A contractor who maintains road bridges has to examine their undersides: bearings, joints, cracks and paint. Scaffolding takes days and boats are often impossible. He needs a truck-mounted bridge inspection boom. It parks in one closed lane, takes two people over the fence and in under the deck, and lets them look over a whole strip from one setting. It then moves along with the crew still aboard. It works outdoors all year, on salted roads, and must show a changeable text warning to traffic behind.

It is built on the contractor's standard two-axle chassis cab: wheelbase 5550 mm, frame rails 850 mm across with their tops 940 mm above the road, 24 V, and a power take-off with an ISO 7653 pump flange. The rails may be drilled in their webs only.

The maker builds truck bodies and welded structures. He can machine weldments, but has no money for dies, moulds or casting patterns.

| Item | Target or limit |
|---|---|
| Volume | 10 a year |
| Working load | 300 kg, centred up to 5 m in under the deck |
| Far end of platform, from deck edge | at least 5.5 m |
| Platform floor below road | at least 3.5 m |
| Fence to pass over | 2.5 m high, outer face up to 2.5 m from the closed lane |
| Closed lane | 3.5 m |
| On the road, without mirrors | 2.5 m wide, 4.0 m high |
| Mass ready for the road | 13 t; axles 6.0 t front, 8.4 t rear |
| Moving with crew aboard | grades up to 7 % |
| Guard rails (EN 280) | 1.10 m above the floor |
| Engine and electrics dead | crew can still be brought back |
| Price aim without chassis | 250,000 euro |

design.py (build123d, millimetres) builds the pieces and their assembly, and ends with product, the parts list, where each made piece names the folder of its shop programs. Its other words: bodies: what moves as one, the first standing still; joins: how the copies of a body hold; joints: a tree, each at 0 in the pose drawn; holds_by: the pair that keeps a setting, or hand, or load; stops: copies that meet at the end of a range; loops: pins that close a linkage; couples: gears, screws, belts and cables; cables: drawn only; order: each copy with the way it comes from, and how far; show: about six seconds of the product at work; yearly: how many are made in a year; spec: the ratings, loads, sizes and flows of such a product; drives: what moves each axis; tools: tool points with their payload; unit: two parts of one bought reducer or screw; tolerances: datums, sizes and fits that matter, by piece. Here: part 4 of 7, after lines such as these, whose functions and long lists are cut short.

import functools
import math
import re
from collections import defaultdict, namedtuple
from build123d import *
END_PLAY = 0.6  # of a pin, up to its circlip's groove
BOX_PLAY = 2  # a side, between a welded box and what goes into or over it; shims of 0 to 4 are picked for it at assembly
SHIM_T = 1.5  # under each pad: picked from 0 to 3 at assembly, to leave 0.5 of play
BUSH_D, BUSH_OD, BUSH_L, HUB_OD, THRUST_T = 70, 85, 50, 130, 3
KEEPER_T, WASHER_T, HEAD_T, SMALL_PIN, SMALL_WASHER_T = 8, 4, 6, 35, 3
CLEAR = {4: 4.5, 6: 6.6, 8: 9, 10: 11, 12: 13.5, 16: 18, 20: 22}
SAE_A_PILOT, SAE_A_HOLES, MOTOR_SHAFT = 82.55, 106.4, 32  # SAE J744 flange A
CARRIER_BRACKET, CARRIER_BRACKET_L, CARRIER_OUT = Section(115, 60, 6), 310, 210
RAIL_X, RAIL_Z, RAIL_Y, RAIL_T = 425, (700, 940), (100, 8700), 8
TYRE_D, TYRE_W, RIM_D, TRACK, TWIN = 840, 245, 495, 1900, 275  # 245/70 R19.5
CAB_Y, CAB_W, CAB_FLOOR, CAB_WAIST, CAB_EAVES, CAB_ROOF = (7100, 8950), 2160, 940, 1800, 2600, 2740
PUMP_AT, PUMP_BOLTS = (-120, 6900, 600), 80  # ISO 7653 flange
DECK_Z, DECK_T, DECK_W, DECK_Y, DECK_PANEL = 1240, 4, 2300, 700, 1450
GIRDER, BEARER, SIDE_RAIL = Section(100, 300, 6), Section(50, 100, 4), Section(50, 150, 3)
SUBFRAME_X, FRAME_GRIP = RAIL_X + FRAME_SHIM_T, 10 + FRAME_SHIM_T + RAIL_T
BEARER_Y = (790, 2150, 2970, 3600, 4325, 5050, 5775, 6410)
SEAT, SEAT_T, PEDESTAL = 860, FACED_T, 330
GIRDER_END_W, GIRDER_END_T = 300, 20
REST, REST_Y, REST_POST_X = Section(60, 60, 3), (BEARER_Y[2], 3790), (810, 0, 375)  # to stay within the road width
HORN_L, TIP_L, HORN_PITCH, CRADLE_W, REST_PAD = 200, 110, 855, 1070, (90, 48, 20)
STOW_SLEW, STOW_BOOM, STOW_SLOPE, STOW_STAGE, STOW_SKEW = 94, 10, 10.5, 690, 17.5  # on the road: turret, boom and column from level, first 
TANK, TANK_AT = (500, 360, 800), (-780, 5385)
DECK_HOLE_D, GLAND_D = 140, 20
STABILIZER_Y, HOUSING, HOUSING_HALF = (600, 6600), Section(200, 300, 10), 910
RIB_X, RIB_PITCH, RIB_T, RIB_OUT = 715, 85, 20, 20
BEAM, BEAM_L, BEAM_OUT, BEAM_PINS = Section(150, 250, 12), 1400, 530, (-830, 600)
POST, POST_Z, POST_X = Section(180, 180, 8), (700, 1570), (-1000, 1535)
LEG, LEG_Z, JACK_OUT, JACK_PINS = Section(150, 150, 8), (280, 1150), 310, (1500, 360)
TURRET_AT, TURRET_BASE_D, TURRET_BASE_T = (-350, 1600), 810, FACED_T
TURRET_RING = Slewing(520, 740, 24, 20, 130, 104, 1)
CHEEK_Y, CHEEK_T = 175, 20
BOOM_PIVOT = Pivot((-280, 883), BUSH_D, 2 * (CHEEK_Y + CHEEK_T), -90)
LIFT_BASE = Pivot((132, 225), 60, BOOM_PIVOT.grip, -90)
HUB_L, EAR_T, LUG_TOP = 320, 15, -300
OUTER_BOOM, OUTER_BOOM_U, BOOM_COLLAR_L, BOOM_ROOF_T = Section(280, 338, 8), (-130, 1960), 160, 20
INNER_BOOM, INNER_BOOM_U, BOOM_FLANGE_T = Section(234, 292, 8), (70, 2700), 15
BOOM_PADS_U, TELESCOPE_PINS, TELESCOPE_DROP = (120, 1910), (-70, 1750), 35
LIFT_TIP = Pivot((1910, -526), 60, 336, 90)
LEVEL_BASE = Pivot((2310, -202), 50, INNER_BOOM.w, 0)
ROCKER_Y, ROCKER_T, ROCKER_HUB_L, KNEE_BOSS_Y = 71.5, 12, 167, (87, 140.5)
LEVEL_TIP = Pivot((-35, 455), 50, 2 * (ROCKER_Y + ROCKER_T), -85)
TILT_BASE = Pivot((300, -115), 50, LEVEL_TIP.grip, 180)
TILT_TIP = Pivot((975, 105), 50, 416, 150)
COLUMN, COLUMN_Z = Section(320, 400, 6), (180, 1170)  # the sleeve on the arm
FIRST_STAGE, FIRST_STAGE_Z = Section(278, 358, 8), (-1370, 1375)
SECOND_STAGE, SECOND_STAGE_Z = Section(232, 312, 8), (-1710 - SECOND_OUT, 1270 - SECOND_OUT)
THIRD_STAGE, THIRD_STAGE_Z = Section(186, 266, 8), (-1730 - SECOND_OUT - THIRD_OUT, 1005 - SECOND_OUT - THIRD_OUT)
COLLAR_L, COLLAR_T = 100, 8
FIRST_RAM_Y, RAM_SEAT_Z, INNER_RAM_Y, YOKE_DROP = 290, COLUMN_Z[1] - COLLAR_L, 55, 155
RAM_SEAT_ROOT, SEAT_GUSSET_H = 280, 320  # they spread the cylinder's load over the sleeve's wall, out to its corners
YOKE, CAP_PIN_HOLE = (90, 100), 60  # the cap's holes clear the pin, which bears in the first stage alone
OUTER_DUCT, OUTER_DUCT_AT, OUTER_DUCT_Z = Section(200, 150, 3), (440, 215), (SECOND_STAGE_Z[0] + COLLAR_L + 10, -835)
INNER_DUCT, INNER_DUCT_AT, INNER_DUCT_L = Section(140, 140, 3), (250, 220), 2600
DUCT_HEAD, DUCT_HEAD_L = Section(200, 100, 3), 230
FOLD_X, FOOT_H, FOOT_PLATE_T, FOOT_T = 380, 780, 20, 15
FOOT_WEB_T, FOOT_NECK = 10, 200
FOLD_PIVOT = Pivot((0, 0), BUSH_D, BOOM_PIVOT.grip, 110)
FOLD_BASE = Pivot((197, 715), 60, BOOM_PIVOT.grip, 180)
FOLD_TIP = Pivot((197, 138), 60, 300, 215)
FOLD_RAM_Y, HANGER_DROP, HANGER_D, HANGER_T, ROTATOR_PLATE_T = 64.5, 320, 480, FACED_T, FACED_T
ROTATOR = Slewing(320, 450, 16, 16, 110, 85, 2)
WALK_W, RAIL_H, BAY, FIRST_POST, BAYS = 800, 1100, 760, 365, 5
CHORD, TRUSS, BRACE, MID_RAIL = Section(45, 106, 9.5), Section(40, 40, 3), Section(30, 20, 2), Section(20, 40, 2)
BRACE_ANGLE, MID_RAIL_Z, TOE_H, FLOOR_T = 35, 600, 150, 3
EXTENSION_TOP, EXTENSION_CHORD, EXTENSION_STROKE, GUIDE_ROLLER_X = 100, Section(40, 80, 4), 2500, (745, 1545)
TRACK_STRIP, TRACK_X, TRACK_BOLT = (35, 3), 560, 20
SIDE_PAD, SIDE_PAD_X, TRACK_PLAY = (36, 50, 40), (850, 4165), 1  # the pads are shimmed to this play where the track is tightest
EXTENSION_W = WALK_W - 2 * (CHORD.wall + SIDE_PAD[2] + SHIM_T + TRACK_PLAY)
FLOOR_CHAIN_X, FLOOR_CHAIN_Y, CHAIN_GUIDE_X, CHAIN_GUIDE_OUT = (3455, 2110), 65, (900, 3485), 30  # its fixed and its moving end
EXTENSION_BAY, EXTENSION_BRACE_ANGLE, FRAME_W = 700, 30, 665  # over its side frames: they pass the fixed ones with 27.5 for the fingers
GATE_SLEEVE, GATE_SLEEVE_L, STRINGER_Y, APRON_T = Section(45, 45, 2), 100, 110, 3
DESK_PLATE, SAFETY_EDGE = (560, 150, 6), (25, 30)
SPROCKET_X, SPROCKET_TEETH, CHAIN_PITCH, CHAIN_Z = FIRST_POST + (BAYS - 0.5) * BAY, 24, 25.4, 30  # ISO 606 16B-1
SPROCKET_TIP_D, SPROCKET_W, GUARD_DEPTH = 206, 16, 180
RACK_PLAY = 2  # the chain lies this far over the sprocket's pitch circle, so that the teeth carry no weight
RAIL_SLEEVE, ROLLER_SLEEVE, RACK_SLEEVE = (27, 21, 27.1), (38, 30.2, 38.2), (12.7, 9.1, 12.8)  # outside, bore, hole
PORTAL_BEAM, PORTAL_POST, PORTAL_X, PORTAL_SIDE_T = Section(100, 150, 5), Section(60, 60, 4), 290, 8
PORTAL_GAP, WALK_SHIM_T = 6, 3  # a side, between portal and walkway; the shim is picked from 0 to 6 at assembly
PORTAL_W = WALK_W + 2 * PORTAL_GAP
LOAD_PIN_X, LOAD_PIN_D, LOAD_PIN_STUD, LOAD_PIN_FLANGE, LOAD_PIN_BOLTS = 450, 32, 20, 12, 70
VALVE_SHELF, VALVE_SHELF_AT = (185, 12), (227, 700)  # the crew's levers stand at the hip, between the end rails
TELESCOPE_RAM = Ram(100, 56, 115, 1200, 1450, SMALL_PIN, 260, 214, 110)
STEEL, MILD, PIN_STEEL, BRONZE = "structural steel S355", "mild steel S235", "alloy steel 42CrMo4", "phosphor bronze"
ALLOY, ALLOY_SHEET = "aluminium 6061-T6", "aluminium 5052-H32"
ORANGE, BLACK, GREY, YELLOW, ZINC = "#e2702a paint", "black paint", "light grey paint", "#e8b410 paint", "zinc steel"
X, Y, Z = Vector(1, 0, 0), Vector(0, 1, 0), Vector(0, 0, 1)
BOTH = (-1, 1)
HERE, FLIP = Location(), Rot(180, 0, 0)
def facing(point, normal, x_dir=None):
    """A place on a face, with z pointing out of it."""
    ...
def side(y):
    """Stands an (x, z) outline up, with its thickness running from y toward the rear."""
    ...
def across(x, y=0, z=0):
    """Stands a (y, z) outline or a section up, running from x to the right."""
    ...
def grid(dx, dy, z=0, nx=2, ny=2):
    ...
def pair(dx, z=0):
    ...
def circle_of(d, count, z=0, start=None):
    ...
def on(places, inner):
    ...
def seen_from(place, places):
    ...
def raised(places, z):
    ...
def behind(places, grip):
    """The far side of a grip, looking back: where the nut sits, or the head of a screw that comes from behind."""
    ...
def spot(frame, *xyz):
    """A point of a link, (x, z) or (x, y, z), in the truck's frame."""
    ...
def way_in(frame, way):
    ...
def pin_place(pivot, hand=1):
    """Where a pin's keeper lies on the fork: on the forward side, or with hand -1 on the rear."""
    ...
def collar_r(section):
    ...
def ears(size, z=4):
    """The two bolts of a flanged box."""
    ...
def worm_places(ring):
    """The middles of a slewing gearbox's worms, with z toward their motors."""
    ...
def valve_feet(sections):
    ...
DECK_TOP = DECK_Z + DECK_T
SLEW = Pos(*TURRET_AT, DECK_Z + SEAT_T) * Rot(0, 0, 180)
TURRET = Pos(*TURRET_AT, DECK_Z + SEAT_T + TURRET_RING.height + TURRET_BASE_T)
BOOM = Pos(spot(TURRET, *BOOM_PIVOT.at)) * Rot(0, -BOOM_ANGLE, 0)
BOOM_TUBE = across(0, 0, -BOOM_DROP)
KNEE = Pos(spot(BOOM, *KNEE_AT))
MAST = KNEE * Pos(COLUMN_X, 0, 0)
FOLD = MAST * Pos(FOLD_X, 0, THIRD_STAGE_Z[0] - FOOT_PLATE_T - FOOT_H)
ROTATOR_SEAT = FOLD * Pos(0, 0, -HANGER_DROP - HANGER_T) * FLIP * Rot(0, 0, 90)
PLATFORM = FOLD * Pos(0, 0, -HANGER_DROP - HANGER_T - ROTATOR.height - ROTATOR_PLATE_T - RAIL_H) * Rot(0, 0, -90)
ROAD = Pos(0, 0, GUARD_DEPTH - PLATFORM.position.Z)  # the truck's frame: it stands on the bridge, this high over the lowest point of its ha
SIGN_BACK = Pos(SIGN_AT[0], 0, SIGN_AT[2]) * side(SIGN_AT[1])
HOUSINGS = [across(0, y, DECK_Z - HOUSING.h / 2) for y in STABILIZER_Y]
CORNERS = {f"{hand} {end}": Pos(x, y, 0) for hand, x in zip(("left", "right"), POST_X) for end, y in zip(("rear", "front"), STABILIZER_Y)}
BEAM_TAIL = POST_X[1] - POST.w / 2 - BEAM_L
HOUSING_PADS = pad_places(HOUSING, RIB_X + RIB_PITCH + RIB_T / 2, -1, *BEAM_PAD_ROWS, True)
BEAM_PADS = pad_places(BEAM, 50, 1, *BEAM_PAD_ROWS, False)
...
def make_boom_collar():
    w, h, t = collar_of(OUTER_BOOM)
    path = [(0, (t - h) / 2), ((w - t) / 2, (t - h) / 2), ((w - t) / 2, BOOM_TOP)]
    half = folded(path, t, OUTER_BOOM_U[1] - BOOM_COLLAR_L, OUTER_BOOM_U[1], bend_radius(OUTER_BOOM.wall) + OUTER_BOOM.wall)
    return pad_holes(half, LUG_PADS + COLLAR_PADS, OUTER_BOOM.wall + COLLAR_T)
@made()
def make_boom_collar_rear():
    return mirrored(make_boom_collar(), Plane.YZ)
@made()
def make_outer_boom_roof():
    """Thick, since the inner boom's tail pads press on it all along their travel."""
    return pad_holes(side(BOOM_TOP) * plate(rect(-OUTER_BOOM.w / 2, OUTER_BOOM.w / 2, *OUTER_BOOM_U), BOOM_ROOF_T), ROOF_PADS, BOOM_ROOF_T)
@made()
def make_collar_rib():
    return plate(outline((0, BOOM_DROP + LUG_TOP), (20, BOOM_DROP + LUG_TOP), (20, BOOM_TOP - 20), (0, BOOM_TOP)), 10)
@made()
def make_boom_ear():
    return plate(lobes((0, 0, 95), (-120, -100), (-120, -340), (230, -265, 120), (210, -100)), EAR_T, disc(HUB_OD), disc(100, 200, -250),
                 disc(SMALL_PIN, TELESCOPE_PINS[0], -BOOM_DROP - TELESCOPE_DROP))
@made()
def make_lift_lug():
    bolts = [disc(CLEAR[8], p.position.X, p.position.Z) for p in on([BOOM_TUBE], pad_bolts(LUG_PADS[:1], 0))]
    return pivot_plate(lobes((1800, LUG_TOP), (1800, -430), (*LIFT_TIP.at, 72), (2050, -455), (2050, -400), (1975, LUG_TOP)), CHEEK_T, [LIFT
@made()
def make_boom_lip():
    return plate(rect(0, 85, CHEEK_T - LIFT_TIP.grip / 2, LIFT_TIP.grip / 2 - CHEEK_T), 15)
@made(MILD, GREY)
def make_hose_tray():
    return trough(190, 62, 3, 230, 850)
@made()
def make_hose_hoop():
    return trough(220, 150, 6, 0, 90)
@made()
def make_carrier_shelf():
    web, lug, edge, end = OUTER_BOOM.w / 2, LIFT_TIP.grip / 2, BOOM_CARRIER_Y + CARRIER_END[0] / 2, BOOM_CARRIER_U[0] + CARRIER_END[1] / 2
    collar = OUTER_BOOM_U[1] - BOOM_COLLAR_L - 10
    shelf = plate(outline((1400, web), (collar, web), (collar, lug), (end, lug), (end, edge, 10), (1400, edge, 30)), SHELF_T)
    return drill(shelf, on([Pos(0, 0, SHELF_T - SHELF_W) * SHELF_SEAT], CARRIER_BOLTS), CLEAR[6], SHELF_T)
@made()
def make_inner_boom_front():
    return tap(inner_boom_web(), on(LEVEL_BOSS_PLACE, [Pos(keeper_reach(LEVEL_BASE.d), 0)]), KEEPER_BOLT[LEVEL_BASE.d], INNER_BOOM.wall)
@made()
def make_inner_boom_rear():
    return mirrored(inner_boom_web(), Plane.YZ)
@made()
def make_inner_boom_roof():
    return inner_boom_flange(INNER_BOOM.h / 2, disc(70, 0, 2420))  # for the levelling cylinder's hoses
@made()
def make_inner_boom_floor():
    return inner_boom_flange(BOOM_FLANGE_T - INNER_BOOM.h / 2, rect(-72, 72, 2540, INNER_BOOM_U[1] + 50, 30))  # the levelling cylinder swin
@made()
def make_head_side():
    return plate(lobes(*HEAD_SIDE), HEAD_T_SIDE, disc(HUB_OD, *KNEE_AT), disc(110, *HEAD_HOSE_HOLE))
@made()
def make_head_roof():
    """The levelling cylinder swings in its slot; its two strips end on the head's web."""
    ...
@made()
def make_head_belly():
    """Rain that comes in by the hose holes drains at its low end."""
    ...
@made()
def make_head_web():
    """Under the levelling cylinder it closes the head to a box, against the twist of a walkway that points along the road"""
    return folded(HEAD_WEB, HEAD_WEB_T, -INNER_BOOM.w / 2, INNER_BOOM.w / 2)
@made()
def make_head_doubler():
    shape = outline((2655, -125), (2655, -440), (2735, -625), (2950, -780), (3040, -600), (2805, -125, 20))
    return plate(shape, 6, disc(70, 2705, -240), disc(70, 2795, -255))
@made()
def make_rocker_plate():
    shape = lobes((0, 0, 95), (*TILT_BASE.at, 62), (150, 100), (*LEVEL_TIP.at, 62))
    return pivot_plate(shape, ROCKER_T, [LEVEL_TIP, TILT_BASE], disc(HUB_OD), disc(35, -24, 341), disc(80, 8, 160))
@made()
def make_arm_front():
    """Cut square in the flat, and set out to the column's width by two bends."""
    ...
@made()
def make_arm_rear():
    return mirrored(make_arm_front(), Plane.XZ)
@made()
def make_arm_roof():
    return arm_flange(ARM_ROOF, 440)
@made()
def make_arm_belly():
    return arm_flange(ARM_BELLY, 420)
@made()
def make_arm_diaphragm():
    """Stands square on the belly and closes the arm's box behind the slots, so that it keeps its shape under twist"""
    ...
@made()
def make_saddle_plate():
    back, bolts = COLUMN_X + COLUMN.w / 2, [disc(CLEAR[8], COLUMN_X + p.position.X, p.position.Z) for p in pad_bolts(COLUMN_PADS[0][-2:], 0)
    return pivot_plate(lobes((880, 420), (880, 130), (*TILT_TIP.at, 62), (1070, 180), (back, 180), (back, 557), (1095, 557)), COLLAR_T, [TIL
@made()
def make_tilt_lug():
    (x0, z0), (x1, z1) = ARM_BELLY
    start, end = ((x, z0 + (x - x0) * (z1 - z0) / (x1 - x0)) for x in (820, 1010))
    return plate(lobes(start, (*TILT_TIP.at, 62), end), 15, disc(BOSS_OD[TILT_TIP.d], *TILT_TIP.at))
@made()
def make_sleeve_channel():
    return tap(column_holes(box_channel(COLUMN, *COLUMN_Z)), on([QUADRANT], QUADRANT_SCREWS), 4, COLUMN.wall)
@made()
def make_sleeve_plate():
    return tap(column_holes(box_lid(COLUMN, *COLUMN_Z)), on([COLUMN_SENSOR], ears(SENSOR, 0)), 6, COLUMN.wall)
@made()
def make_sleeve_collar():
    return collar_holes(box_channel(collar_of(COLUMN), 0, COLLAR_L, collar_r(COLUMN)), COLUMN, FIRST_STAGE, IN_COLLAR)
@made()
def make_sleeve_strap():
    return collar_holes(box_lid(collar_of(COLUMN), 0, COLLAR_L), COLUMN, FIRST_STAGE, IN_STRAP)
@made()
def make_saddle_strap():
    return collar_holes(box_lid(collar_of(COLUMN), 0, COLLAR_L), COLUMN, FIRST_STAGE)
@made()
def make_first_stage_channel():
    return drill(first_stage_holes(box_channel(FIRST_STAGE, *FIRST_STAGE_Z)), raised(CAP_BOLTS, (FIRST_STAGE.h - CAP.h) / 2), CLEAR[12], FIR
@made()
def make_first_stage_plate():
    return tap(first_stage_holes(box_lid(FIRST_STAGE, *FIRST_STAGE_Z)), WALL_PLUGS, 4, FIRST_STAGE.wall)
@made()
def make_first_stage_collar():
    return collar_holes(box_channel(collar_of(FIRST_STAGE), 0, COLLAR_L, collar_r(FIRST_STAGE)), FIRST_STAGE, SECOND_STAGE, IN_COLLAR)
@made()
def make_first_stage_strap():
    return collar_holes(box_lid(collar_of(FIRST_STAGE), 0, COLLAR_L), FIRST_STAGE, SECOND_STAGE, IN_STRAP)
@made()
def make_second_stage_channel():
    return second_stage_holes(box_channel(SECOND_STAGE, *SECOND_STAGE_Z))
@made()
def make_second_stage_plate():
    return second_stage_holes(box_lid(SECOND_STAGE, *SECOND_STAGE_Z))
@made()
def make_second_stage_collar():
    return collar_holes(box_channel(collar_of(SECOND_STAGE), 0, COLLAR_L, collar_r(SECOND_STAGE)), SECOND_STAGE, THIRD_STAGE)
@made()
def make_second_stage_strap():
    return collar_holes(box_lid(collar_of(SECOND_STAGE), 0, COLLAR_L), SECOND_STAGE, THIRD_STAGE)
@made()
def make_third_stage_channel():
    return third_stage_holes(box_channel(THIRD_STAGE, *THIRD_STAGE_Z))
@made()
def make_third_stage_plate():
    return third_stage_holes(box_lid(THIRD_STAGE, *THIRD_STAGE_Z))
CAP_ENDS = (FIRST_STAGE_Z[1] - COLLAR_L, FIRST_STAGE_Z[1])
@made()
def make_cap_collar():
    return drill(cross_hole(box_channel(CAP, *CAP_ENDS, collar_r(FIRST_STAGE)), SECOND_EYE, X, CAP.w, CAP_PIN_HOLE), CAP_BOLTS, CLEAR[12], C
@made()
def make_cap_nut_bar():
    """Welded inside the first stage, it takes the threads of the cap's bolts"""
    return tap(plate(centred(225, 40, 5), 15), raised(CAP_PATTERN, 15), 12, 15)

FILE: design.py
@made(MILD, ZINC)
def make_cap_shim():
    return drill(plate(rect(-112, 112, CAP_ENDS[0] - CAP_FACES[0].position.Z, 25, 3), BOX_PLAY), raised(CAP_PATTERN, BOX_PLAY), CLEAR[12], BOX_PLAY)


@made(MILD, ZINC)
def make_yoke_shim():
    """It stands up over the yoke, to be held while the bolts go in."""
    return plate(rect(-YOKE[0] / 2, YOKE[0] / 2, -YOKE[1], 40, 3), BOX_PLAY, *[disc(CLEAR[16], 0, -z) for z in YOKE_BOLT_Z])


@made()
def make_cap_strap():
    return cross_hole(box_lid(CAP, *CAP_ENDS), SECOND_EYE, X, CAP.w, CAP_PIN_HOLE)


@made()
def make_cap_plate():
    x, y, r = CAP.w / 2, CAP.h / 2, collar_r(FIRST_STAGE) + COLLAR_T
    return plate(outline((-x, -y), (x, -y, r), (x, y, r), (-x, y)), COLLAR_T, rect(-70, -30, -70, 130, 15))


@made()
def make_cap_lug():
    """Built about its pin; the first stage's cylinder lifts the column by it."""
    root = CAP.h / 2 - FIRST_RAM_Y
    return plate(lobes((root, -48), (0, 0, 38), (root, 48)), 20, disc(SMALL_PIN))


@made()
def make_ram_seat():
    """Welded to the sleeve and to the lower edge of its collar"""
    root, half = COLUMN.h / 2 - FIRST_RAM_Y, RAM_SEAT_ROOT / 2
    seat = plate(outline((-half, root), (half, root), (110, 50), (-110, 50)), 15, lobes((0, 0, 40), (0, 100, 40)))
    return drill(seat, raised(GUIDE_BOLTS, 15), CLEAR[12], 15)


@made()
def make_seat_gusset():
    return plate(outline((0, 0), (0, -SEAT_GUSSET_H), (130, -15), (130, 0)), 10)


@made()
def make_carrier_bracket():
    return drill(trough(*CARRIER_BRACKET, 0, CARRIER_BRACKET_L), on([CARRIER_SEAT], CARRIER_BOLTS), CLEAR[6], CARRIER_BRACKET.wall)


@made()
def make_duct_shelf():
    window = Pos(*INNER_DUCT_AT) * centred(INNER_DUCT.w + 8, INNER_DUCT.h + 8, 8)
    shape = outline((SECOND_STAGE.w / 2, -100), (250, -100), (555, 120), (555, 320, 15), (SECOND_STAGE.w / 2, 320, 15))
    return plate(shape, 10, window, disc(60, *OUTER_DUCT_AT))


@made()
def make_shelf_gusset():
    return plate(outline((0, 0), (410, 0), (410, 150), (0, 200)), 10)


DUCT_HOSE_Z = OUTER_DUCT_Z[1] - 80


@made(MILD)
def make_outer_duct():
    return drill(tube(OUTER_DUCT, OUTER_DUCT_Z[1] - OUTER_DUCT_Z[0]), on([facing((0, OUTER_DUCT.h / 2, DUCT_HOSE_Z - OUTER_DUCT_Z[0]), Y)], pair(80)), 50, OUTER_DUCT.h)


@made(MILD)
def make_duct_head():
    head = drill(tube(DUCT_HEAD, DUCT_HEAD_L), on([DUCT_SEAT], CARRIER_BOLTS), CLEAR[6], DUCT_HEAD.wall)
    return drill(head, on([facing((0, DUCT_HEAD.h / 2, DUCT_HOSE_Z - OUTER_DUCT_Z[1] + DUCT_HEAD_L), Y)], pair(80)), 50, DUCT_HEAD.wall)


@made(MILD)
def make_duct_cap():
    return plate(rect(-OUTER_DUCT.w / 2, OUTER_DUCT.w / 2, -OUTER_DUCT.h / 2 - DUCT_HEAD.h, OUTER_DUCT.h / 2, 6), 3)


@made(MILD)
def make_inner_duct():
    return tube(INNER_DUCT, INNER_DUCT_L)


# ---------------------------------------------------------------- foot, hanger and portal

FOOT_WALLS = [s * (THIRD_STAGE.w - THIRD_STAGE.wall) / 2 - FOLD_X for s in BOTH]  # the middles of the column's walls
FOOT_INSIDE, FOOT_FLOOR = [x - s * FOOT_WEB_T / 2 for x, s in zip(FOOT_WALLS, BOTH)], FOOT_H - FOOT_NECK + 12
FOOT_Y = FOLD_PIVOT.grip / 2 - FOOT_T


@made()
def make_foot_plate():
    return plate(outline((-125, -210, 15), (335, -210, 15), (335, 305, 15), (150, 305), (60, 210), (-125, 210, 15)), FOOT_PLATE_T, disc(100), rect(195, 305, 205, 280, 20))


@made()
def make_foot_cheek():
    shape = lobes((0, 0, 100), (0, 500), (*FOLD_BASE.at, 68), (-40, FOOT_H), (-490, FOOT_H), (-490, FOOT_H - FOOT_NECK - 10))
    return pivot_plate(shape, FOOT_T, [FOLD_PIVOT, FOLD_BASE])


def foot_web(x, end):
    """It carries a wall of the column on under the foot plate, and hands its load to both cheeks."""
    return folded([(x, FOOT_H), (x, FOOT_H - FOOT_NECK), end], FOOT_WEB_T, -FOOT_Y, FOOT_Y)


@made()
def make_foot_back():
    return foot_web(FOOT_WALLS[0], (-185, 230))


@made()
def make_foot_web():
    return foot_web(FOOT_WALLS[1], (20, 200))


@made()
def make_foot_rib():
    """Under each of the column's other two walls"""
    return plate(rect(*FOOT_INSIDE, FOOT_FLOOR + FOOT_WEB_T, FOOT_H), FOOT_WEB_T)


@made()
def make_foot_diaphragm():
    """Closes the box of webs and ribs where the webs bend away"""
    return plate(rect(*FOOT_INSIDE, -FOOT_Y, FOOT_Y), FOOT_WEB_T, disc(100, -FOLD_X))


@made()
def make_hanger_ear():
    return pivot_plate(lobes((-170, -HANGER_DROP), (170, -HANGER_DROP), (*FOLD_TIP.at, 68), (0, 0, 100)), CHEEK_T, [FOLD_TIP], disc(HUB_OD))


@made()
def make_hanger_plate():
    seat = tap(plate(disc(HANGER_D), HANGER_T, disc(180)), circle_of(ROTATOR.inner, ROTATOR.bolts, HANGER_T), ROTATOR.bolt, HANGER_T)
    return tap(seat, on([Pos(0, 0, HANGER_DROP + HANGER_T) * HANGER_SENSOR], ears(SENSOR, 0)), 6, HANGER_T)


@made()
def make_portal_plate():
    top = plate(centred(2 * PORTAL_X + 70, 540, 40), ROTATOR_PLATE_T, disc(ROTATOR.inner + 50))
    return drill(top, circle_of(ROTATOR.outer, ROTATOR.bolts, ROTATOR_PLATE_T), CLEAR[ROTATOR.bolt], ROTATOR_PLATE_T)


@made()
def make_portal_beam():
    return tube(PORTAL_BEAM, PORTAL_W)


@made()
def make_portal_tie():
    return tube(PORTAL_BEAM, 2 * PORTAL_X - PORTAL_BEAM.w)


@made()
def make_portal_post():
    return tube(PORTAL_POST, RAIL_H - PORTAL_BEAM.h - PORTAL_POST.h)


@made()
def make_portal_sill():
    return tube(PORTAL_POST, PORTAL_W)


@made()
def make_portal_side():
    """Two straps for the walkway's chord and handrail, and the diagonal between them; it closes the tubes' ends."""
    x, tip, under, top = PORTAL_X + PORTAL_BEAM.w / 2, LOAD_PIN_X + 60, RAIL_H - PORTAL_BEAM.h, LOAD_PIN_Z[1] + 30
    shape = outline((20 - x, 0), (tip, 0, 15), (tip, CHORD.h - 5, 15), (105 - x, CHORD.h - 5, 10), (x, under), (x + 60, top - 60, 20), (tip, top - 60, 15), (tip, top, 15),
                    (-x, top, 10), (-x, under), (x - 85, under, 10), (20 - x, CHORD.h - 5))
    cheek = plate(shape, PORTAL_SIDE_T, *[disc(LOAD_PIN_D, LOAD_PIN_X, z) for z in LOAD_PIN_Z])
    return tap(cheek, on([Pos(LOAD_PIN_X, z) for z in LOAD_PIN_Z], pair(LOAD_PIN_BOLTS, PORTAL_SIDE_T)), 10, PORTAL_SIDE_T)


@made()
def make_valve_plate():
    depth, t = VALVE_SHELF
    shelf = tap(plate(centred(PORTAL_W - 2 * PORTAL_POST.h, depth, 5), t), raised(valve_feet(PORTAL_SECTIONS), t - 8), 10, t)
    return tap(shelf, on([PORTAL_BUTTON], ears(STOP_BOX, t)), 6, t)


# ---------------------------------------------------------------- walkway

def span(ends):
    return ends[1] - ends[0]


def alloy(material=ALLOY):
    return made(material, "aluminium")


CHORD_OUTLINE = [(x, s * y) for s, order in ((-1, 1), (1, -1)) for x, y in
                 [(0, CHORD.h / 2), (CHORD.w, CHORD.h / 2), (CHORD.w, CHORD.h / 2 - CHORD.wall), (CHORD.wall, CHORD.h / 2 - CHORD.wall)][::order]]
STOP_BOLTS = grid(0, 36, 0, 1, 2)


def chord_web(x):
    return facing((0, 0, x - WALK_X[0]), -X, Z)


def chord():
    """A channel, open toward the walkway's middle: the extension's rollers run in it."""
    channel = drill(plate(outline(*CHORD_OUTLINE), span(WALK_X)), [chord_web(LOAD_PIN_X)], RAIL_SLEEVE[1], CHORD.wall)
    flanges = [facing((TRACK_IN, s * CHORD.h / 2, TRACK_X + TRACK_BOLT - WALK_X[0]), s * Y) for s in BOTH]
    channel = drill(channel, flanges + on([chord_web(SIDE_PAD_X[1])], SIDE_PAD_BOLTS), CLEAR[6], CHORD.wall)
    return drill(channel, on([chord_web(x) for x in STOP_X], STOP_BOLTS), CLEAR[8], CHORD.wall)


@made("stainless spring steel 301", "stainless steel")
def make_track_strip():
    """Bonded to a chord's flange and bolted at its rear end: the rollers run on it"""
    return drill(plate(centred(*TRACK_STRIP), WALK_X[1] - TRACK_X), [facing((0, TRACK_STRIP[1] / 2, TRACK_BOLT), Y)], CLEAR[6], TRACK_STRIP[1])


@made("acetal (POM)", "black plastic")
def make_side_pad():
    """Two on the extension's tail and two in the walkway's mouth guide it sideways, so that the rollers' ends stay clear"""
    return tap(plate(centred(*SIDE_PAD[:2]), SIDE_PAD[2]), raised(SIDE_PAD_BOLTS, SIDE_PAD[2]), 6, SIDE_PAD[2])


@alloy(ALLOY_SHEET)
def make_side_pad_shim():
    return drill(plate(centred(*SIDE_PAD[:2], 2), SHIM_T), raised(SIDE_PAD_BOLTS, SHIM_T), CLEAR[6], SHIM_T)


@made("stainless steel 304", "stainless steel")
def make_walkway_shim():
    """Held by its tail while the load pin goes in."""
    return plate(lobes((0, 0, 18), (90, 0, 8)), WALK_SHIM_T, disc(RAIL_SLEEVE[1]))


@alloy()
def make_left_chord():
    switches = [chord_web(x) for x in SWITCH_X]
    return tap(drill(chord(), switches, 20, CHORD.wall), on(switches, ears(SENSOR, 0)), 6, CHORD.wall)


@alloy()
def make_right_chord():
    return mirrored(chord(), Plane.YZ)


@alloy()
def make_floor_bearer():
    return tube(TRUSS, WALK_W)


@alloy()
def make_floor_stringer():
    return tube(MID_RAIL, BAY - TRUSS.w)


@alloy()
def make_extension_stringer():
    return tube(MID_RAIL, EXTENSION_BAY - TRUSS.w)


@alloy()
def make_truss_post():
    return tube(TRUSS, POST_H)


@alloy()
def make_extension_post():
    return tube(TRUSS, EXTENSION_POST_H)


def brace(height, angle):
    """Both ends are mitred to lie flat on chord and handrail."""
    length = height / math.cos(math.radians(angle))
    return joined(Pos(0, 0, -50) * tube(BRACE, length + 100), within=Rot(0, -angle, 0) * block(-100, length, -50, 50, 0, height))


@alloy()
def make_truss_brace():
    return brace(POST_H, BRACE_ANGLE)


@alloy()
def make_extension_brace():
    return brace(EXTENSION_POST_H, EXTENSION_BRACE_ANGLE)


@alloy()
def make_handrail():
    return drill(tube(TRUSS, span(WALK_X)), [facing((TRUSS.w / 2, 0, LOAD_PIN_X - WALK_X[0]), X)], RAIL_SLEEVE[2], TRUSS.w)


def sleeve(size, length):
    """Welded through a tube, so that a bolt doesn't crush it."""
    return plate(disc(size[0]), length, disc(size[1]))


@alloy()
def make_rail_sleeve():
    return sleeve(RAIL_SLEEVE, TRUSS.w)


@alloy()
def make_roller_sleeve():
    return ring(*ROLLER_SLEEVE[:2], EXTENSION_CHORD.w, 0.5)


@alloy()
def make_rack_sleeve():
    return sleeve(RACK_SLEEVE, TRUSS.h)


@alloy()
def make_knee_rail():
    return tube(MID_RAIL, span(WALK_X))


@alloy(ALLOY_SHEET)
def make_handrail_cap():
    return tube_cap(TRUSS)


@alloy(ALLOY_SHEET)
def make_knee_rail_cap():
    return tube_cap(MID_RAIL)


@alloy()
def make_end_rail():
    return tube(TRUSS, WALK_W - 2 * TRUSS.w)


@alloy(ALLOY_SHEET)
def make_toe_board():
    return plate(rect(*WALK_X, CHORD.h, CHORD.h + TOE_H, 5), 2)


@alloy(ALLOY_SHEET)
def make_root_toe_board():
    """Closes the walkway's floor and chords at the portal's end"""
    return plate(rect(-WALK_W / 2, WALK_W / 2, 0, FLOOR_T + TOE_H, 5), 2)


@alloy(ALLOY_SHEET)
def make_floor():
    """Tread plate, welded to both chords and laid on stringers as far as the extension uncovers it."""
    half = WALK_W / 2 - CHORD.w
    floor = plate(rect(*WALK_X, -half, half), FLOOR_T, rect(SPROCKET_X - 100, SPROCKET_X + 100, -55, 15, 5))
    floor = pad_holes(drill(floor, [FLOOR_GLAND], GLAND_D + 0.5, FLOOR_T), FLOOR_PADS, FLOOR_T)
    return drill(floor, on([GUARD], GUARD_BOLTS) + on([FIXED_CHAIN_END], FLOOR_CHAIN_BOLTS), CLEAR[6], FLOOR_T)


@alloy(ALLOY_SHEET)
def make_sprocket_guard():
    half = [(105, FLOOR_T / 2 - GUARD_DEPTH), (125, -FLOOR_T / 2), (170, -FLOOR_T / 2)]
    guard = folded([(-x, z) for x, z in half[::-1]] + half, FLOOR_T, -35, 35)
    return drill(guard, seen_from(side(0), GUARD_BOLTS), CLEAR[6], 2 * FLOOR_T)


@alloy(ALLOY_SHEET)
def make_console():
    w, depth, t = DESK_PLATE
    return drill(plate(centred(w, depth, 20), t), on([CONSOLE_BOX], ears(CONTROL_BOX, t)) + on([CONSOLE_STOP], ears(STOP_BOX, t)), CLEAR[6], t)


@alloy(ALLOY_SHEET)
def make_motor_plate():
    """Built about the sprocket's axis, y downward; it spans one bay."""
    half = (BAY - TRUSS.w) / 2
    return drill(plate(rect(-half, half, CHAIN_Z - SPROCKET_R, 70), 10, disc(SAE_A_PILOT + 0.45)), pair(SAE_A_HOLES, 10), CLEAR[12], 10)


END_STOP = (60, 80, 30)


@alloy()
def make_end_stop():
    return tap(plate(centred(*END_STOP[:2]), END_STOP[2]), raised(STOP_BOLTS, END_STOP[2]), 8, END_STOP[2])

@alloy()
def make_extension_chord():
    pad, *rollers = (facing((EXTENSION_CHORD.w / 2, (CHORD.h + EXTENSION_CHORD.h) / 2 - EXTENSION_TOP, x - EXTENSION_X[0]), X, Z) for x in (SIDE_PAD_X[0], *GUIDE_ROLLER_X))
    rail = drill(tube(EXTENSION_CHORD, span(EXTENSION_X)), rollers, ROLLER_SLEEVE[2], EXTENSION_CHORD.w)
    return drill(rail, on([pad], SIDE_PAD_BOLTS), CLEAR[6], EXTENSION_CHORD.w)


@alloy()
def make_chain_guide():
    """Under the extension's bearers, on each side of its energy chain"""
    return drill(tube(MID_RAIL, span(CHAIN_GUIDE_X)), seen_from(CHAIN_GUIDES[1], on([MOVING_CHAIN_END], FLOOR_CHAIN_BOLTS)), CLEAR[6], MID_RAIL.w)


EXTENSION_INSIDE = EXTENSION_W - 2 * TRUSS.w
RACK_Z = (EXTENSION_TOP - TRUSS.h - 16, EXTENSION_TOP - TRUSS.h)  # the bar of the chain rack


@alloy()
def make_extension_bearer():
    return drill(tube(TRUSS, EXTENSION_INSIDE), [facing((0, TRUSS.h / 2, EXTENSION_INSIDE / 2), Y)], RACK_SLEEVE[2], TRUSS.h)


@alloy()
def make_extension_end_rail():
    return tube(TRUSS, FRAME_INSIDE)


@alloy()
def make_extension_handrail():
    return tube(TRUSS, span(EXTENSION_X))


@alloy()
def make_extension_knee_rail():
    return tube(MID_RAIL, span(EXTENSION_X))


@alloy()
def make_gate_bar():
    """Its sleeves slide up the end posts to let the crew in; it falls back onto the knee rails."""
    return tube(BRACE, 2 * FRAME_Y - GATE_SLEEVE.w)


@alloy()
def make_gate_sleeve():
    return tube(GATE_SLEEVE, GATE_SLEEVE_L)


MESH = (EXTENSION_BAY - TRUSS.w - 10, 930, 2)


@bought("aluminium guard mesh, 10 mm openings, panel 650 x 930", "aluminium", 1, ALLOY_SHEET)
def make_guard_mesh():
    """Keeps hands and arms out of the gap between the two trusses; one strand in eight is drawn"""
    w, h, t = MESH
    with BuildPart() as mesh:
        with BuildSketch():
            Rectangle(w, h)
            with GridLocations(80, 82, 8, 11):
                Rectangle(74, 76, mode=Mode.SUBTRACT)
        extrude(amount=t)
    return mesh.part


@alloy(ALLOY_SHEET)
def make_extension_apron():
    """Closes the extension's rear end down to the fixed floor, so that no foot gets under it; the notch passes the sprocket's teeth."""
    return plate(rect(-EXTENSION_W / 2, EXTENSION_W / 2, FLOOR_T + 6, EXTENSION_TOP, 5), APRON_T, rect(-15, 15, 0, RACK_Z[0]))


@alloy(ALLOY_SHEET)
def make_extension_toe_board():
    return plate(rect(*EXTENSION_X, EXTENSION_TOP + FLOOR_T, EXTENSION_TOP + TOE_H, 5), 2)


@alloy(ALLOY_SHEET)
def make_end_toe_board():
    return plate(rect(-EXTENSION_W / 2, EXTENSION_W / 2, EXTENSION_TOP, EXTENSION_TOP + TOE_H, 5), 2)


@alloy(ALLOY_SHEET)
def make_extension_floor():
    """Tread plate."""
    floor = drill(plate(rect(*EXTENSION_X, -FRAME_INSIDE / 2, FRAME_INSIDE / 2), FLOOR_T), raised(RACK_BOLTS, -EXTENSION_TOP), CLEAR[8], FLOOR_T)
    floor = drill(floor, raised([EXTENSION_GLAND], -EXTENSION_TOP), GLAND_D + 0.5, FLOOR_T)
    return drill(floor, on([PEDAL_AT], ears(PEDAL, -EXTENSION_TOP)), CLEAR[6], FLOOR_T)


@bought("stud track roller KR 80, 80 x 35, sealed, stud M30 x 1.5", "stainless steel", 1.6, "stainless steel")
def make_guide_roller():
    """Its turning outer ring is drawn as one with the stud"""
    roller = turned((0, -63), (30, -63), (30, 0), (53, 0), (53, 2), (80, 2), (80, 35), (76, 37), (0, 37))
    return threaded(roller, [Pos(0, 0, -31)], 30, 32, True, 1.5)


@bought("self-locking nut M30 x 1.5", "stainless steel", 0.17, "stainless steel")
def make_roller_nut():
    return tap(hexagon(46, 20), [Pos(0, 0, 20)], 30, 20, 1.5)


RACK_SET = "chain rack set: roller chain 16B-1 stretched on a bar, with its 24-tooth sprocket"


@bought(RACK_SET, "blackened steel", 19)
def make_chain_rack():
    """The chain is drawn as its two rows of plates"""
    plates = [block(EXTENSION_X[0] + 40, WALK_X[1] - 40, s * (SPROCKET_W + 1) / 2, s * 15, CHAIN_Z + RACK_PLAY - 10.5, RACK_Z[0]) for s in BOTH]
    return tap(joined(block(EXTENSION_X[0], WALK_X[1], -15, 15, *RACK_Z), *plates), raised(RACK_BOLTS, -TRUSS.h - FLOOR_T), 8, span(RACK_Z))


@bought(RACK_SET, "blackened steel", 3.5)
def make_sprocket():
    gap = lobes((0, 0, 8), (10, -13), (10, 13))
    wheel = plate(disc(SPROCKET_TIP_D), SPROCKET_W, *[place * gap for place in circle_of(2 * SPROCKET_R, SPROCKET_TEETH)])
    return joined(Pos(0, 0, -SPROCKET_W / 2) * wheel, stub(60, SPROCKET_W / 2, 30), less=[keyed_shaft(-SPROCKET_W / 2, 30)])


@made(MILD, ZINC)
def make_shaft_washer():
    return plate(disc(45), 4, disc(CLEAR[8]))


@bought("large washer ISO 7094 M8, 9 x 28 x 3", ZINC, 0.013)
def make_large_washer():
    return plate(disc(28), 3, disc(9))


# ---------------------------------------------------------------- assembly, in the order of the work

At = namedtuple("At", "bench body frame tag", defaults=(HERE, ""))  # where a piece is fitted: the group built aside, what it moves with, its link's frame
Copy = namedtuple("Copy", "name shape box bench body join")
COPIES, BODIES, STEPS, JOINS, BENCHES = defaultdict(list), defaultdict(list, truck=[]), defaultdict(list), [], []
BOOM_WAY, WALK_WAY = way_in(BOOM, X), way_in(PLATFORM, X)


def numbers(vector):
    return [round(v, 5) for v in vector]


def located(point):
    return numbers(spot(ROAD, *point))


def several(things):
    return things if isinstance(things, list) else [things]


def touching(a, b):
    """Whether two copies meet: for a weld, over a face and across a root gap."""
    if a.box.wrapped.Distance(b.box.wrapped) > 1:
        return False
    shared = sorted(min(p, q) - max(r, s) for p, q, r, s in zip(a.box.max, b.box.max, a.box.min, b.box.min))
    if a.join == "weld":
        return shared[1] * shared[2] > 400 and a.shape.distance_to(b.shape) < 0.6
    return a.shape.distance_to(b.shape) < 0.01

def fit(make, where, places=(HERE,), way=None, travel=100, path=None, then=None, join=None, body=None, unit=False, after=None):
    """Copies of a piece, entered in the product's bodies, joins and order.

    way: where they come from, in the link's frame; else along their own z, or by path in their own frame and then in the link's.
    join: how they are joined to what they touch. unit: they go in with the part before, as one bought unit.
    after: (bench, way, travel) or (bench, path, None) of a group that is set in place just before.
    """
    shapes = []
    for at in several(where):
        steps, shared = STEPS[at.bench], {}
        for bench, bench_way, bench_travel in several(after or []):
            BENCHES.append(bench.format(at.tag).strip())
            move = {"from": numbers(bench_way), "travel": bench_travel} if bench_travel else {"path": [numbers(leg) for leg in bench_way]}
            steps.append({"put": ["@" + BENCHES[-1]], **move})
        for place in on([at.frame], places):
            shape = ROAD * place * make()
            copy = Copy(f"{make.title}-{len(COPIES[make.title]) + 1}", shape, shape.bounding_box(optimal=False), at.bench, (body or at.body).format(at.tag), join)
            if join:
                others = [c for copies in COPIES.values() for c in copies if c.body == copy.body and (join != "weld" or (c.join, c.bench) == (join, at.bench))]
                JOINS.extend([copy.name, other.name, join] for other in others if touching(copy, other))
            COPIES[make.title].append(copy)
            BODIES[copy.body].append(copy.name)
            shapes.append(shape)
            move = {"path": [numbers(way_in(place, leg)) for leg in path]} if path else {"from": numbers(way_in(at.frame, way) if way else way_in(place, Z)), "travel": travel}
            if then:
                move["path"].append(numbers(way_in(at.frame, then)))
            if unit:
                steps[-1]["put"].append(copy.name)
            elif str(move) in shared and len(steps) > 1:
                shared[str(move)].append(copy.name)
            else:
                shared[str(move)] = [copy.name]
                steps.append({"put": shared[str(move)], **move})
    if hasattr(make(), "threads"):
        PIECES[make.title]["threads"] = make().threads
    return shapes


def weld(*what, **how):
    """MAG fillet welds on steel, TIG on aluminium, to each piece of the weldment that it touches."""
    return fit(*what, join="weld", **how)


def screw(make, *where, **how):
    """A screw, nut, pin or bush goes in along its own axis."""
    return fit(make, *where, travel=round(make().bounding_box().size.Z) + 12, **how)


def bosses(*pivots):
    return [place * FLIP for pivot in pivots for hand in BOTH for place in pin_place(pivot, hand)]


def in_truss(y, stations, z=CHORD.h):
    return [Pos(x, s * y, z) for s in BOTH for x in stations]


def stringers(stations, top):
    return [across(x + TRUSS.w / 2, s * STRINGER_Y, top - MID_RAIL.h / 2) for x in stations for s in BOTH]


def rail_ends(ends, y, z):
    """The four ends of a pair of tubes that run along x."""
    return [facing((x, hand * y, z), s * X) for x, s in zip(ends, BOTH) for hand in BOTH]


def braces(y, stations, height, angle, z=CHORD.h):
    """They fall toward the walkway's tip."""
    run = height * math.tan(math.radians(angle))
    return on(in_truss(y, stations[:-1], z), [Pos((span(stations) + run) / 2, 0) * Rot(0, 0, 180) * Rot(0, angle, 0)])


TRUCK, SUBFRAME, TAIL, LADDER_BENCH = At("truck", "truck"), At("subframe", "truck"), At("bumper", "truck"), At("ladder", "truck")
UNDERBODY = At("underbody", "truck")
ROAD_WHEELS = [At("truck", name, place) for name, place in WHEELS.items()]
BEAM_HOUSINGS = [At("subframe", "truck", place) for place in HOUSINGS]
BEAMS = [At(f"{tag} beam", f"{tag} beam", place, tag) for tag, place in zip(list(CORNERS)[2:], HOUSINGS)]
BEAM_SEATS = [at._replace(bench="underbody", body="truck") for at in BEAMS]
POSTS = [At(*(("subframe", "truck") if "left" in tag else [f"{tag} beam"] * 2), place, tag) for tag, place in CORNERS.items()]
POST_SEATS = [at._replace(bench="underbody") for at in POSTS]
LEGS = [At(f"{tag} leg", f"{tag} leg", place, tag) for tag, place in CORNERS.items()]
JACK_BARRELS = [leg._replace(body=post.body) for leg, post in zip(LEGS, POSTS)]
GUIDE_COVERS = on(raised(QUARTERS, POST_Z[0]), [GUIDE_COVER])
GUIDES = [At(f"{at.tag} guide {k}", at.body, at.frame * place) for at in POSTS for k, place in enumerate(GUIDE_COVERS, 1)]
GUIDES_IN = [(f"{{}} guide {k}", way_in(place, Z), 30) for k, place in enumerate(GUIDE_COVERS, 1)]
ROLLERS = [At(f"{tag} roller", f"{tag} roller", place, tag) for tag, place in CORNERS.items()]
BRAKED_LEGS, BRAKED_ROLLERS = ([ats[2], ats[1]._replace(frame=ats[1].frame * Rot(0, 0, 180))] for ats in (LEGS, ROLLERS))  # across a diagonal: wherever the boom stands, one of the two is well loaded
CREEP, BRAKE = (at._replace(frame=at.frame * CREEP_FACE) for at in BRAKED_LEGS)
SIGN_CASE, SIGN_FACE, SIGN_SEAT = (At(bench, "truck", SIGN_BACK) for bench in ("sign case", "sign front", "truck"))
TANK_BENCH, TANK_TOP = At("tank", "truck", Pos(*TANK_AT, DECK_TOP + 8)), At("tank", "truck", Pos(*TANK_AT, DECK_TOP + TANK[1] + 16))
CABINET_SEAT, PUMP_SEAT = At("truck", "truck", CABINET_FLOOR), At("truck", "truck", facing(PUMP_AT, -Y))
SLEW_DRIVE, ROTATOR_DRIVE = At("slew drive", "truck", SLEW), At("rotator drive", "hanger", ROTATOR_SEAT)
WORMS = [at._replace(frame=at.frame * place * Rot(0, 0, turn), tag=tag)
         for at, ring, turn, tags in ((SLEW_DRIVE, TURRET_RING, 180, ["slew"]), (ROTATOR_DRIVE, ROTATOR, 0, ["rear rotator", "front rotator"])) for place, tag in zip(worm_places(ring), tags)]
TURRET_BENCH, OUTER, INNER = At("turret", "turret", TURRET), At("boom", "boom", BOOM), At("inner boom", "inner boom", BOOM)
OUTER_TUBE, INNER_TUBE = (at._replace(frame=BOOM * BOOM_TUBE) for at in (OUTER, INNER))
GLAND = At("telescope cylinder", "boom", TELESCOPE_ENDS[0][0] * guide_seat(TELESCOPE_RAM))
ROCKER, ARM, SLEEVE = At("rocker", "rocker", KNEE), At("column", "arm", KNEE), At("column", "arm", MAST)
FIRST, SECOND, THIRD = (At(stage, stage, MAST) for stage in ("first stage", "second stage", "third stage"))
CAP_BENCH, FOOT = FIRST._replace(bench="cap"), THIRD._replace(frame=FOLD)
HANGER, PORTAL, WALKWAY, EXTENSION = At("hanger", "hanger", FOLD), At("portal", "platform", PLATFORM), At("walkway", "platform", PLATFORM), At("extension", "extension", PLATFORM)
WINCH, DESK, GATE = WALKWAY._replace(frame=PLATFORM * SPROCKET), EXTENSION._replace(frame=PLATFORM * CONSOLE), At("gate", "gate", PLATFORM * Pos(STATIONS[-1], 0, GATE_Z))
STOPS = [At("cabinet lid", "truck", CABINET_FLOOR * CABINET_STOP), DESK._replace(frame=DESK.frame * CONSOLE_STOP)]
DECK_BUTTON, SHELF = At("cabinet lid", "truck", CABINET_FLOOR * CABINET_BUTTON), At("truck", "platform", PLATFORM * PORTAL_VALVES)
FOLD_RAMS = [At("truck", f"{tag} fold barrel", Pos(0, s * FOLD_RAM_Y, 0), tag) for tag, s in zip(("rear", "front"), BOTH)]


def aboard(at):
    """The same link, once it is on the truck."""
    return at._replace(bench="truck")


def pin_bench(name, link, pivot, hand=1):
    return At(f"{name} pin", link.body, link.frame * pin_place(pivot, hand)[0], name)


PIVOTS = {"boom": (TURRET_BENCH, BOOM_PIVOT, -1), "lift base": (TURRET_BENCH, LIFT_BASE, -1), "lift": (OUTER, LIFT_TIP), "level base": (INNER, LEVEL_BASE),
          "level": (ROCKER, LEVEL_TIP), "tilt base": (ROCKER, TILT_BASE), "tilt": (ARM, TILT_TIP),
          "fold": (FOOT, FOLD_PIVOT), "fold base": (FOOT, FOLD_BASE), "hanger": (HANGER, FOLD_TIP)}
PINS = {name: pin_bench(name, *entry) for name, entry in PIVOTS.items()}
PIN_IN, PIN_IN_REAR = ("{} pin", Y, 500), ("{} pin", -Y, 500)
CLIP_GAP = END_PLAY + 0.05
KNEE_GRIP = 2 * (KNEE_BOSS_Y[1] + BUSH_L) + 1
KNEE_PIN = At("truck", "rocker", KNEE * facing((0, KNEE_GRIP / 2, 0), Y))


def pins_of(d):
    return [PINS[name] for name, entry in PIVOTS.items() if entry[1].d == d]


def pin_tips(d):
    """The far faces of the forks whose pins have this diameter."""
    return [At("truck", at.body, behind([at.frame], PIVOTS[at.tag][1].grip)[0]) for at in pins_of(d)]


def keeper_bolts(*names):
    return [At("truck", PINS[n].body, PINS[n].frame * Pos(keeper_reach(PIVOTS[n][1].d), 0, KEEPER_T), n) for n in names]


def cross_pin(point, axis, grip):
    """The places of a headed pin, its washer and its circlip."""
    head = [facing(Vector(point) + axis * (grip / 2), axis)]
    return head, behind(head, grip), behind(head, grip + SMALL_WASHER_T + CLIP_GAP)


LEG_PIN, POST_PIN = cross_pin((0, 0, JACK_PINS[1]), X, LEG.w), cross_pin((0, 0, JACK_PINS[0]), X, POST.w)
BEAM_PIN, HOUSING_PIN = cross_pin((0, 0, BEAM_PINS[1]), Y, BEAM.h), cross_pin((0, 0, BEAM_PINS[0]), Y, HOUSING.h)
OUTER_PIN, INNER_PIN = (cross_pin((0, -TELESCOPE_DROP, u), X, grip) for u, grip in zip(TELESCOPE_PINS, (OUTER_BOOM.w + 2 * EAR_T, INNER_BOOM.w)))
LUG_PIN, CAP_PIN, SECOND_PIN = cross_pin(FIRST_EYE, -X, LEG.w), cross_pin(SECOND_EYE, -X, FIRST_STAGE.w), cross_pin(THIRD_EYE, -X, SECOND_STAGE.w)
PAD_SETS = {"beam": (BEAMS, on([Pos(0, 0, BEAM_TAIL)], BEAM_PADS)), "housing": (BEAM_SEATS, HOUSING_PADS), "boom tail": (INNER_TUBE, INNER_BOOM_PADS), "boom mouth": (OUTER_TUBE, OUTER_BOOM_PADS),
            "third tail": (THIRD, THIRD_TAIL_PADS), "second tail": (SECOND, SECOND_TAIL_PADS), "second mouth": (SECOND, SECOND_MOUTH_PADS), "first mouth": (FIRST, FIRST_MOUTH_PADS),
            "lower sleeve": (SLEEVE, COLUMN_PADS[0]), "upper sleeve": (SLEEVE, COLUMN_PADS[1]), "floor": (WALKWAY, raised(FLOOR_PADS, SHIM_T))}
PADS = [At(f"{at.tag} {name} pad {k}".strip(), at.body, at.frame * place) for name, (where, places) in PAD_SETS.items() for at in several(where) for k, place in enumerate(places, 1)]


def pads_in(name, *path):
    """A set of pads, each with its shim and nut plate, is laid on, or slid in at a mouth along this path."""
    where, places = PAD_SETS[name]
    return [(f"{{}} {name} pad {k}", [way_in(several(where)[0].frame * place, leg) for leg in path or [100 * Z]], None) for k, place in enumerate(places, 1)]


REST_PLATES = [rest * Rot(0, 0, turn) for rest, turn in zip(TRAVEL_RESTS, (STOW_SLEW - 90, STOW_SLEW - 90 + STOW_SKEW))]
UNION_WAY = [-95 * X, 200 * Z, -110 * X, 1000 * Z]  # out of arch and fork, up through the base plate, and out between the turret's back and web
HUB_PLACE, HUB_BUSHES = [side(HUB_L / 2)], [facing((0, s * (HUB_L / 2 - BUSH_L), 0), s * Y) for s in BOTH]
KNEE_BOSSES = [[facing((0, s * y, 0), s * Y) for s in BOTH] for y in KNEE_BOSS_Y]
KNEE_BUSHES = [behind(places, -BUSH_L) for places in KNEE_BOSSES]  # with their flanges inward
HALVES = [HERE, Rot(0, 0, 180)]
POST_COLLARS = raised(HALVES, POST_Z[0])
REAR_REST, FRONT_REST = [Pos(0, y, DECK_TOP) for y in REST_Y]
SEATS = on(CRADLES, on(HALVES, [Pos(CRADLE_W / 2, 0, SEAT_Z)]))  # their outer ends; each takes a chord, and its tip holds the walkway sideways
REST_TIPS = on(SEATS, [Pos(-REST.w / 2, 0)])
REST_PADS = on(SEATS, [Pos(-REST.w - REST_PAD[2] - REST_PAD[0] / 2, 0), facing((-REST.w, 0, TIP_L - REST_PAD[0] / 2), -X, Z)])
REST_ENDS = [*[CRADLES[0] * facing((s * (HORN_PITCH + REST.w) / 2, 0, REST_Z[0] - REST.h / 2), s * X) for s in BOTH],
             *on(SEATS, [facing((x, 0, -REST.h / 2), s * X) for x, s in zip((-HORN_L, 0), BOTH)]), *raised(REST_TIPS, TIP_L)]
GIRDER_Z, GIRDER_ENDS = DECK_Z - GIRDER.h / 2, (DECK_Y, DECK_Y + 4 * DECK_PANEL)
CARRIER_SEATS = [at._replace(frame=at.frame * place) for at, place in ((OUTER, SHELF_SEAT), (INNER, BOOM_BRACKET * CARRIER_SEAT), (SLEEVE, COLUMN_BRACKET * CARRIER_SEAT), (SECOND, DUCT_MOUTH * DUCT_SEAT))]
TRACK_STRIPS = [across(TRACK_X, 0, z) * half * Pos(WALK_W / 2 - TRACK_IN, 0) for half in HALVES for z in (CHORD.wall + TRACK_STRIP[1] / 2, CHORD.h - CHORD.wall - TRACK_STRIP[1] / 2)]
RAIL_MIDDLE, EXTENSION_RAIL_MIDDLE = LOAD_PIN_Z[1], EXTENSION_TOP + EXTENSION_POST_H + TRUSS.h / 2

if __name__ == "__main__":
    assembly = Compound(children=[
        *fit(make_chassis_frame, TRUCK),  # Chassis frame
        *fit(make_engine, TRUCK, unit=True),  # Engine
        *fit(make_fuel_tank, TRUCK, unit=True),  # Fuel tank
        *fit(make_battery_box, TRUCK, unit=True),  # Battery box
        *fit(make_cab, TRUCK, unit=True),  # Cab
        *fit(make_front_bumper, TRUCK, unit=True),  # Front bumper
        *fit(make_windscreen, TRUCK, [CAB_SCREEN], unit=True),  # Windscreen
        *fit(make_sun_visor, TRUCK, [CAB_SCREEN], unit=True),  # Sun visor
        *fit(make_visor_lamp, TRUCK, on([CAB_SCREEN * Pos(0, 820)], pair(1620, 90)), unit=True),  # Visor lamp
        *fit(make_wiper, TRUCK, [CAB_SCREEN * Pos(x, 45, 6) for x in (-760, 20)], unit=True),  # Wiper
        *fit(make_aerial, TRUCK, [Pos(0, CAB_Y[1] - 500, CAB_ROOF)], unit=True),  # Aerial
        *fit(make_front_mirror, TRUCK, [CAB_SCREEN * Pos(-960, 740, 45) * Rot(0, 180, 0)], unit=True),  # Front mirror
        *fit(make_door_window, TRUCK, CAB_SIDES, unit=True),  # Door window
        *fit(make_rear_window, TRUCK, [Pos(-50, 0) * side(CAB_Y[0])], unit=True),  # Rear window
        *fit(make_front_panel, TRUCK, [CAB_FRONT], unit=True),  # Front panel
        *fit(make_grille, TRUCK, [CAB_FRONT], unit=True),  # Grille
        *fit(make_corner_vent, TRUCK, on([CAB_FRONT * Pos(0, 1350)], pair(1780)), unit=True),  # Corner vent
        *fit(make_headlamp, TRUCK, on([CAB_FRONT * Pos(0, 875)], pair(1490, 60)), unit=True),  # Headlamp
        *fit(make_right_mirror, TRUCK, unit=True),  # Right mirror
        *fit(make_left_mirror, TRUCK, unit=True),  # Left mirror
        *fit(make_air_intake, TRUCK, unit=True),  # Air intake
        *fit(make_plate_lamp, TRUCK, on(NUMBER_PLATES[:1], on([Pos(0, 155)], pair(130))), unit=True),  # Plate lamp
        *fit(make_twin_wheel, ROAD_WHEELS[:2], unit=True),  # Twin wheel
        *fit(make_front_wheel, ROAD_WHEELS[2:], unit=True),  # Front wheel
        *fit(make_front_tyre, ROAD_WHEELS[2:], unit=True),  # Front tyre
        *fit(make_tyre, ROAD_WHEELS[:2], [HERE, Pos(0, 0, -TWIN)], unit=True),  # Tyre
        *screw(make_fuse_box, TRUCK, [FUSE_BOX_AT]),  # Fuse box
        *screw(make_bolt_m6x16, TRUCK, on([FUSE_BOX_AT], ears(FUSE_BOX))),  # Bolt M6x16, nylon patch
        *fit(make_pump, PUMP_SEAT, travel=200),  # Pump
        *screw(make_cap_screw_m12x30, PUMP_SEAT, grid(PUMP_BOLTS, PUMP_BOLTS, 14), path=[230 * Z, -300 * Y]),  # Cap screw M12x30, thread lock

        *weld(make_girder, SUBFRAME, [facing((-GIRDER_X, DECK_Y + GIRDER_END_T, GIRDER_Z), Y)]),  # Girder
        *weld(make_cross_girder, SUBFRAME, [across(GIRDER.w - SUBFRAME_X, y, GIRDER_Z) for y in (TURRET_AT[1] - PEDESTAL, TURRET_AT[1] + PEDESTAL, REST_Y[1], *[rest.position.Y for rest in TRAVEL_RESTS])], Z),  # Cross girder
        *weld(make_girder, SUBFRAME, [facing((GIRDER_X, DECK_Y + GIRDER_END_T, GIRDER_Z), Y)], X),  # Girder
        *weld(make_pedestal_stub, SUBFRAME, [across(-SUBFRAME_X - PEDESTAL_L, TURRET_AT[1] + s * PEDESTAL, GIRDER_Z) for s in BOTH], Z),  # Pedestal stub
        *weld(make_pedestal_girder, SUBFRAME, [facing((-SUBFRAME_X - PEDESTAL_L - GIRDER.w / 2, TURRET_AT[1] - SEAT / 2, GIRDER_Z), Y)], Z),  # Pedestal girder
        *weld(make_girder_cap, SUBFRAME, [facing((-SUBFRAME_X - PEDESTAL_L - GIRDER.w / 2, TURRET_AT[1] + s * SEAT / 2, GIRDER_Z), s * Y) for s in BOTH]),  # Girder cap
        *weld(make_pedestal_stub, SUBFRAME, [facing((-SUBFRAME_X, rest.position.Y, GIRDER_Z), -X) for rest in TRAVEL_RESTS], Z),  # Pedestal stub
        *weld(make_girder_cap, SUBFRAME, [facing((-SUBFRAME_X - PEDESTAL_L, rest.position.Y, GIRDER_Z), -X) for rest in TRAVEL_RESTS]),  # Girder cap
        *weld(make_girder_end_plate, SUBFRAME, on([facing((0, y, GIRDER_Z), -s * Y) for y, s in zip(GIRDER_ENDS, BOTH)], pair(2 * GIRDER_X)), Z),  # Girder end plate
        *weld(make_housing_half, BEAM_HOUSINGS, HALVES[:1], Y),  # Housing half
        *weld(make_housing_half, BEAM_HOUSINGS, HALVES[1:], -Y),  # Housing half
        *weld(make_housing_rib, BEAM_HOUSINGS, [Pos(0, 0, RIB_X + k * RIB_PITCH) for k in range(3)], Z, 250),  # Housing rib
        *weld(make_housing_doubler, BEAM_HOUSINGS, [side(-HOUSING.h / 2)]),  # Housing doubler
        *weld(make_housing_gusset, SUBFRAME, [Pos(s * (SUBFRAME_X + 12), y, RAIL_Z[1]) * Rot(0, 0, 90 - 90 * s) * side(5) for s in BOTH for y in STABILIZER_Y], -Z),  # Housing gusset
        *weld(make_sign_bar, SUBFRAME, on([SIGN_BACK * Pos(40, -200)], pair(700, -15)), -Y),  # Sign bar
        *weld(make_belly_plate, SUBFRAME, BELLIES[:1], -Z),  # Belly plate
        *weld(make_belly_plate, SUBFRAME, BELLIES[1:], -Z),  # Belly plate
        *weld(make_shear_plate, SUBFRAME, SHEAR_FACES, -Z),  # Shear plate
        *weld(make_bearer, SUBFRAME, [facing((s * SUBFRAME_X, y, DECK_Z - BEARER.h / 2), s * X) for s in BOTH for y in BEARER_Y], Z),  # Bearer
        *weld(make_deck_edge, SUBFRAME, [facing((s * (DECK_W - SIDE_RAIL.w) / 2, DECK_Y + 10, DECK_Z - SIDE_RAIL.h / 2), Y) for s in BOTH], Z),  # Deck edge
        *weld(make_deck_corner, SUBFRAME, on(pair(DECK_W - SIDE_RAIL.w), [side(DECK_Y + 10), side(DECK_Y + 4 * DECK_PANEL - 4)]), Z),  # Deck corner
        *weld(make_ring_seat, SUBFRAME, [Pos(*TURRET_AT, DECK_Z)]),  # Ring seat
        *weld(make_turret_deck, SUBFRAME, [deck_place(0)]),  # Turret deck
        *weld(make_plain_deck, SUBFRAME, [deck_place(1)]),  # Plain deck
        *weld(make_valve_deck, SUBFRAME, [deck_place(2)]),  # Valve deck
        *weld(make_tank_deck, SUBFRAME, [deck_place(3)]),  # Tank deck
        *weld(make_rear_rest_post, SUBFRAME, [REAR_REST * Pos(x, 0) for x in (CRADLES[0].position.X - HORN_PITCH / 2, REST_POST_X[0])]),  # Rear rest post
        *weld(make_rest_brace, SUBFRAME, [REAR_REST * Pos(REST_POST_X[0] + REST.w / 2, 0) * side(5)], Z),  # Rest brace
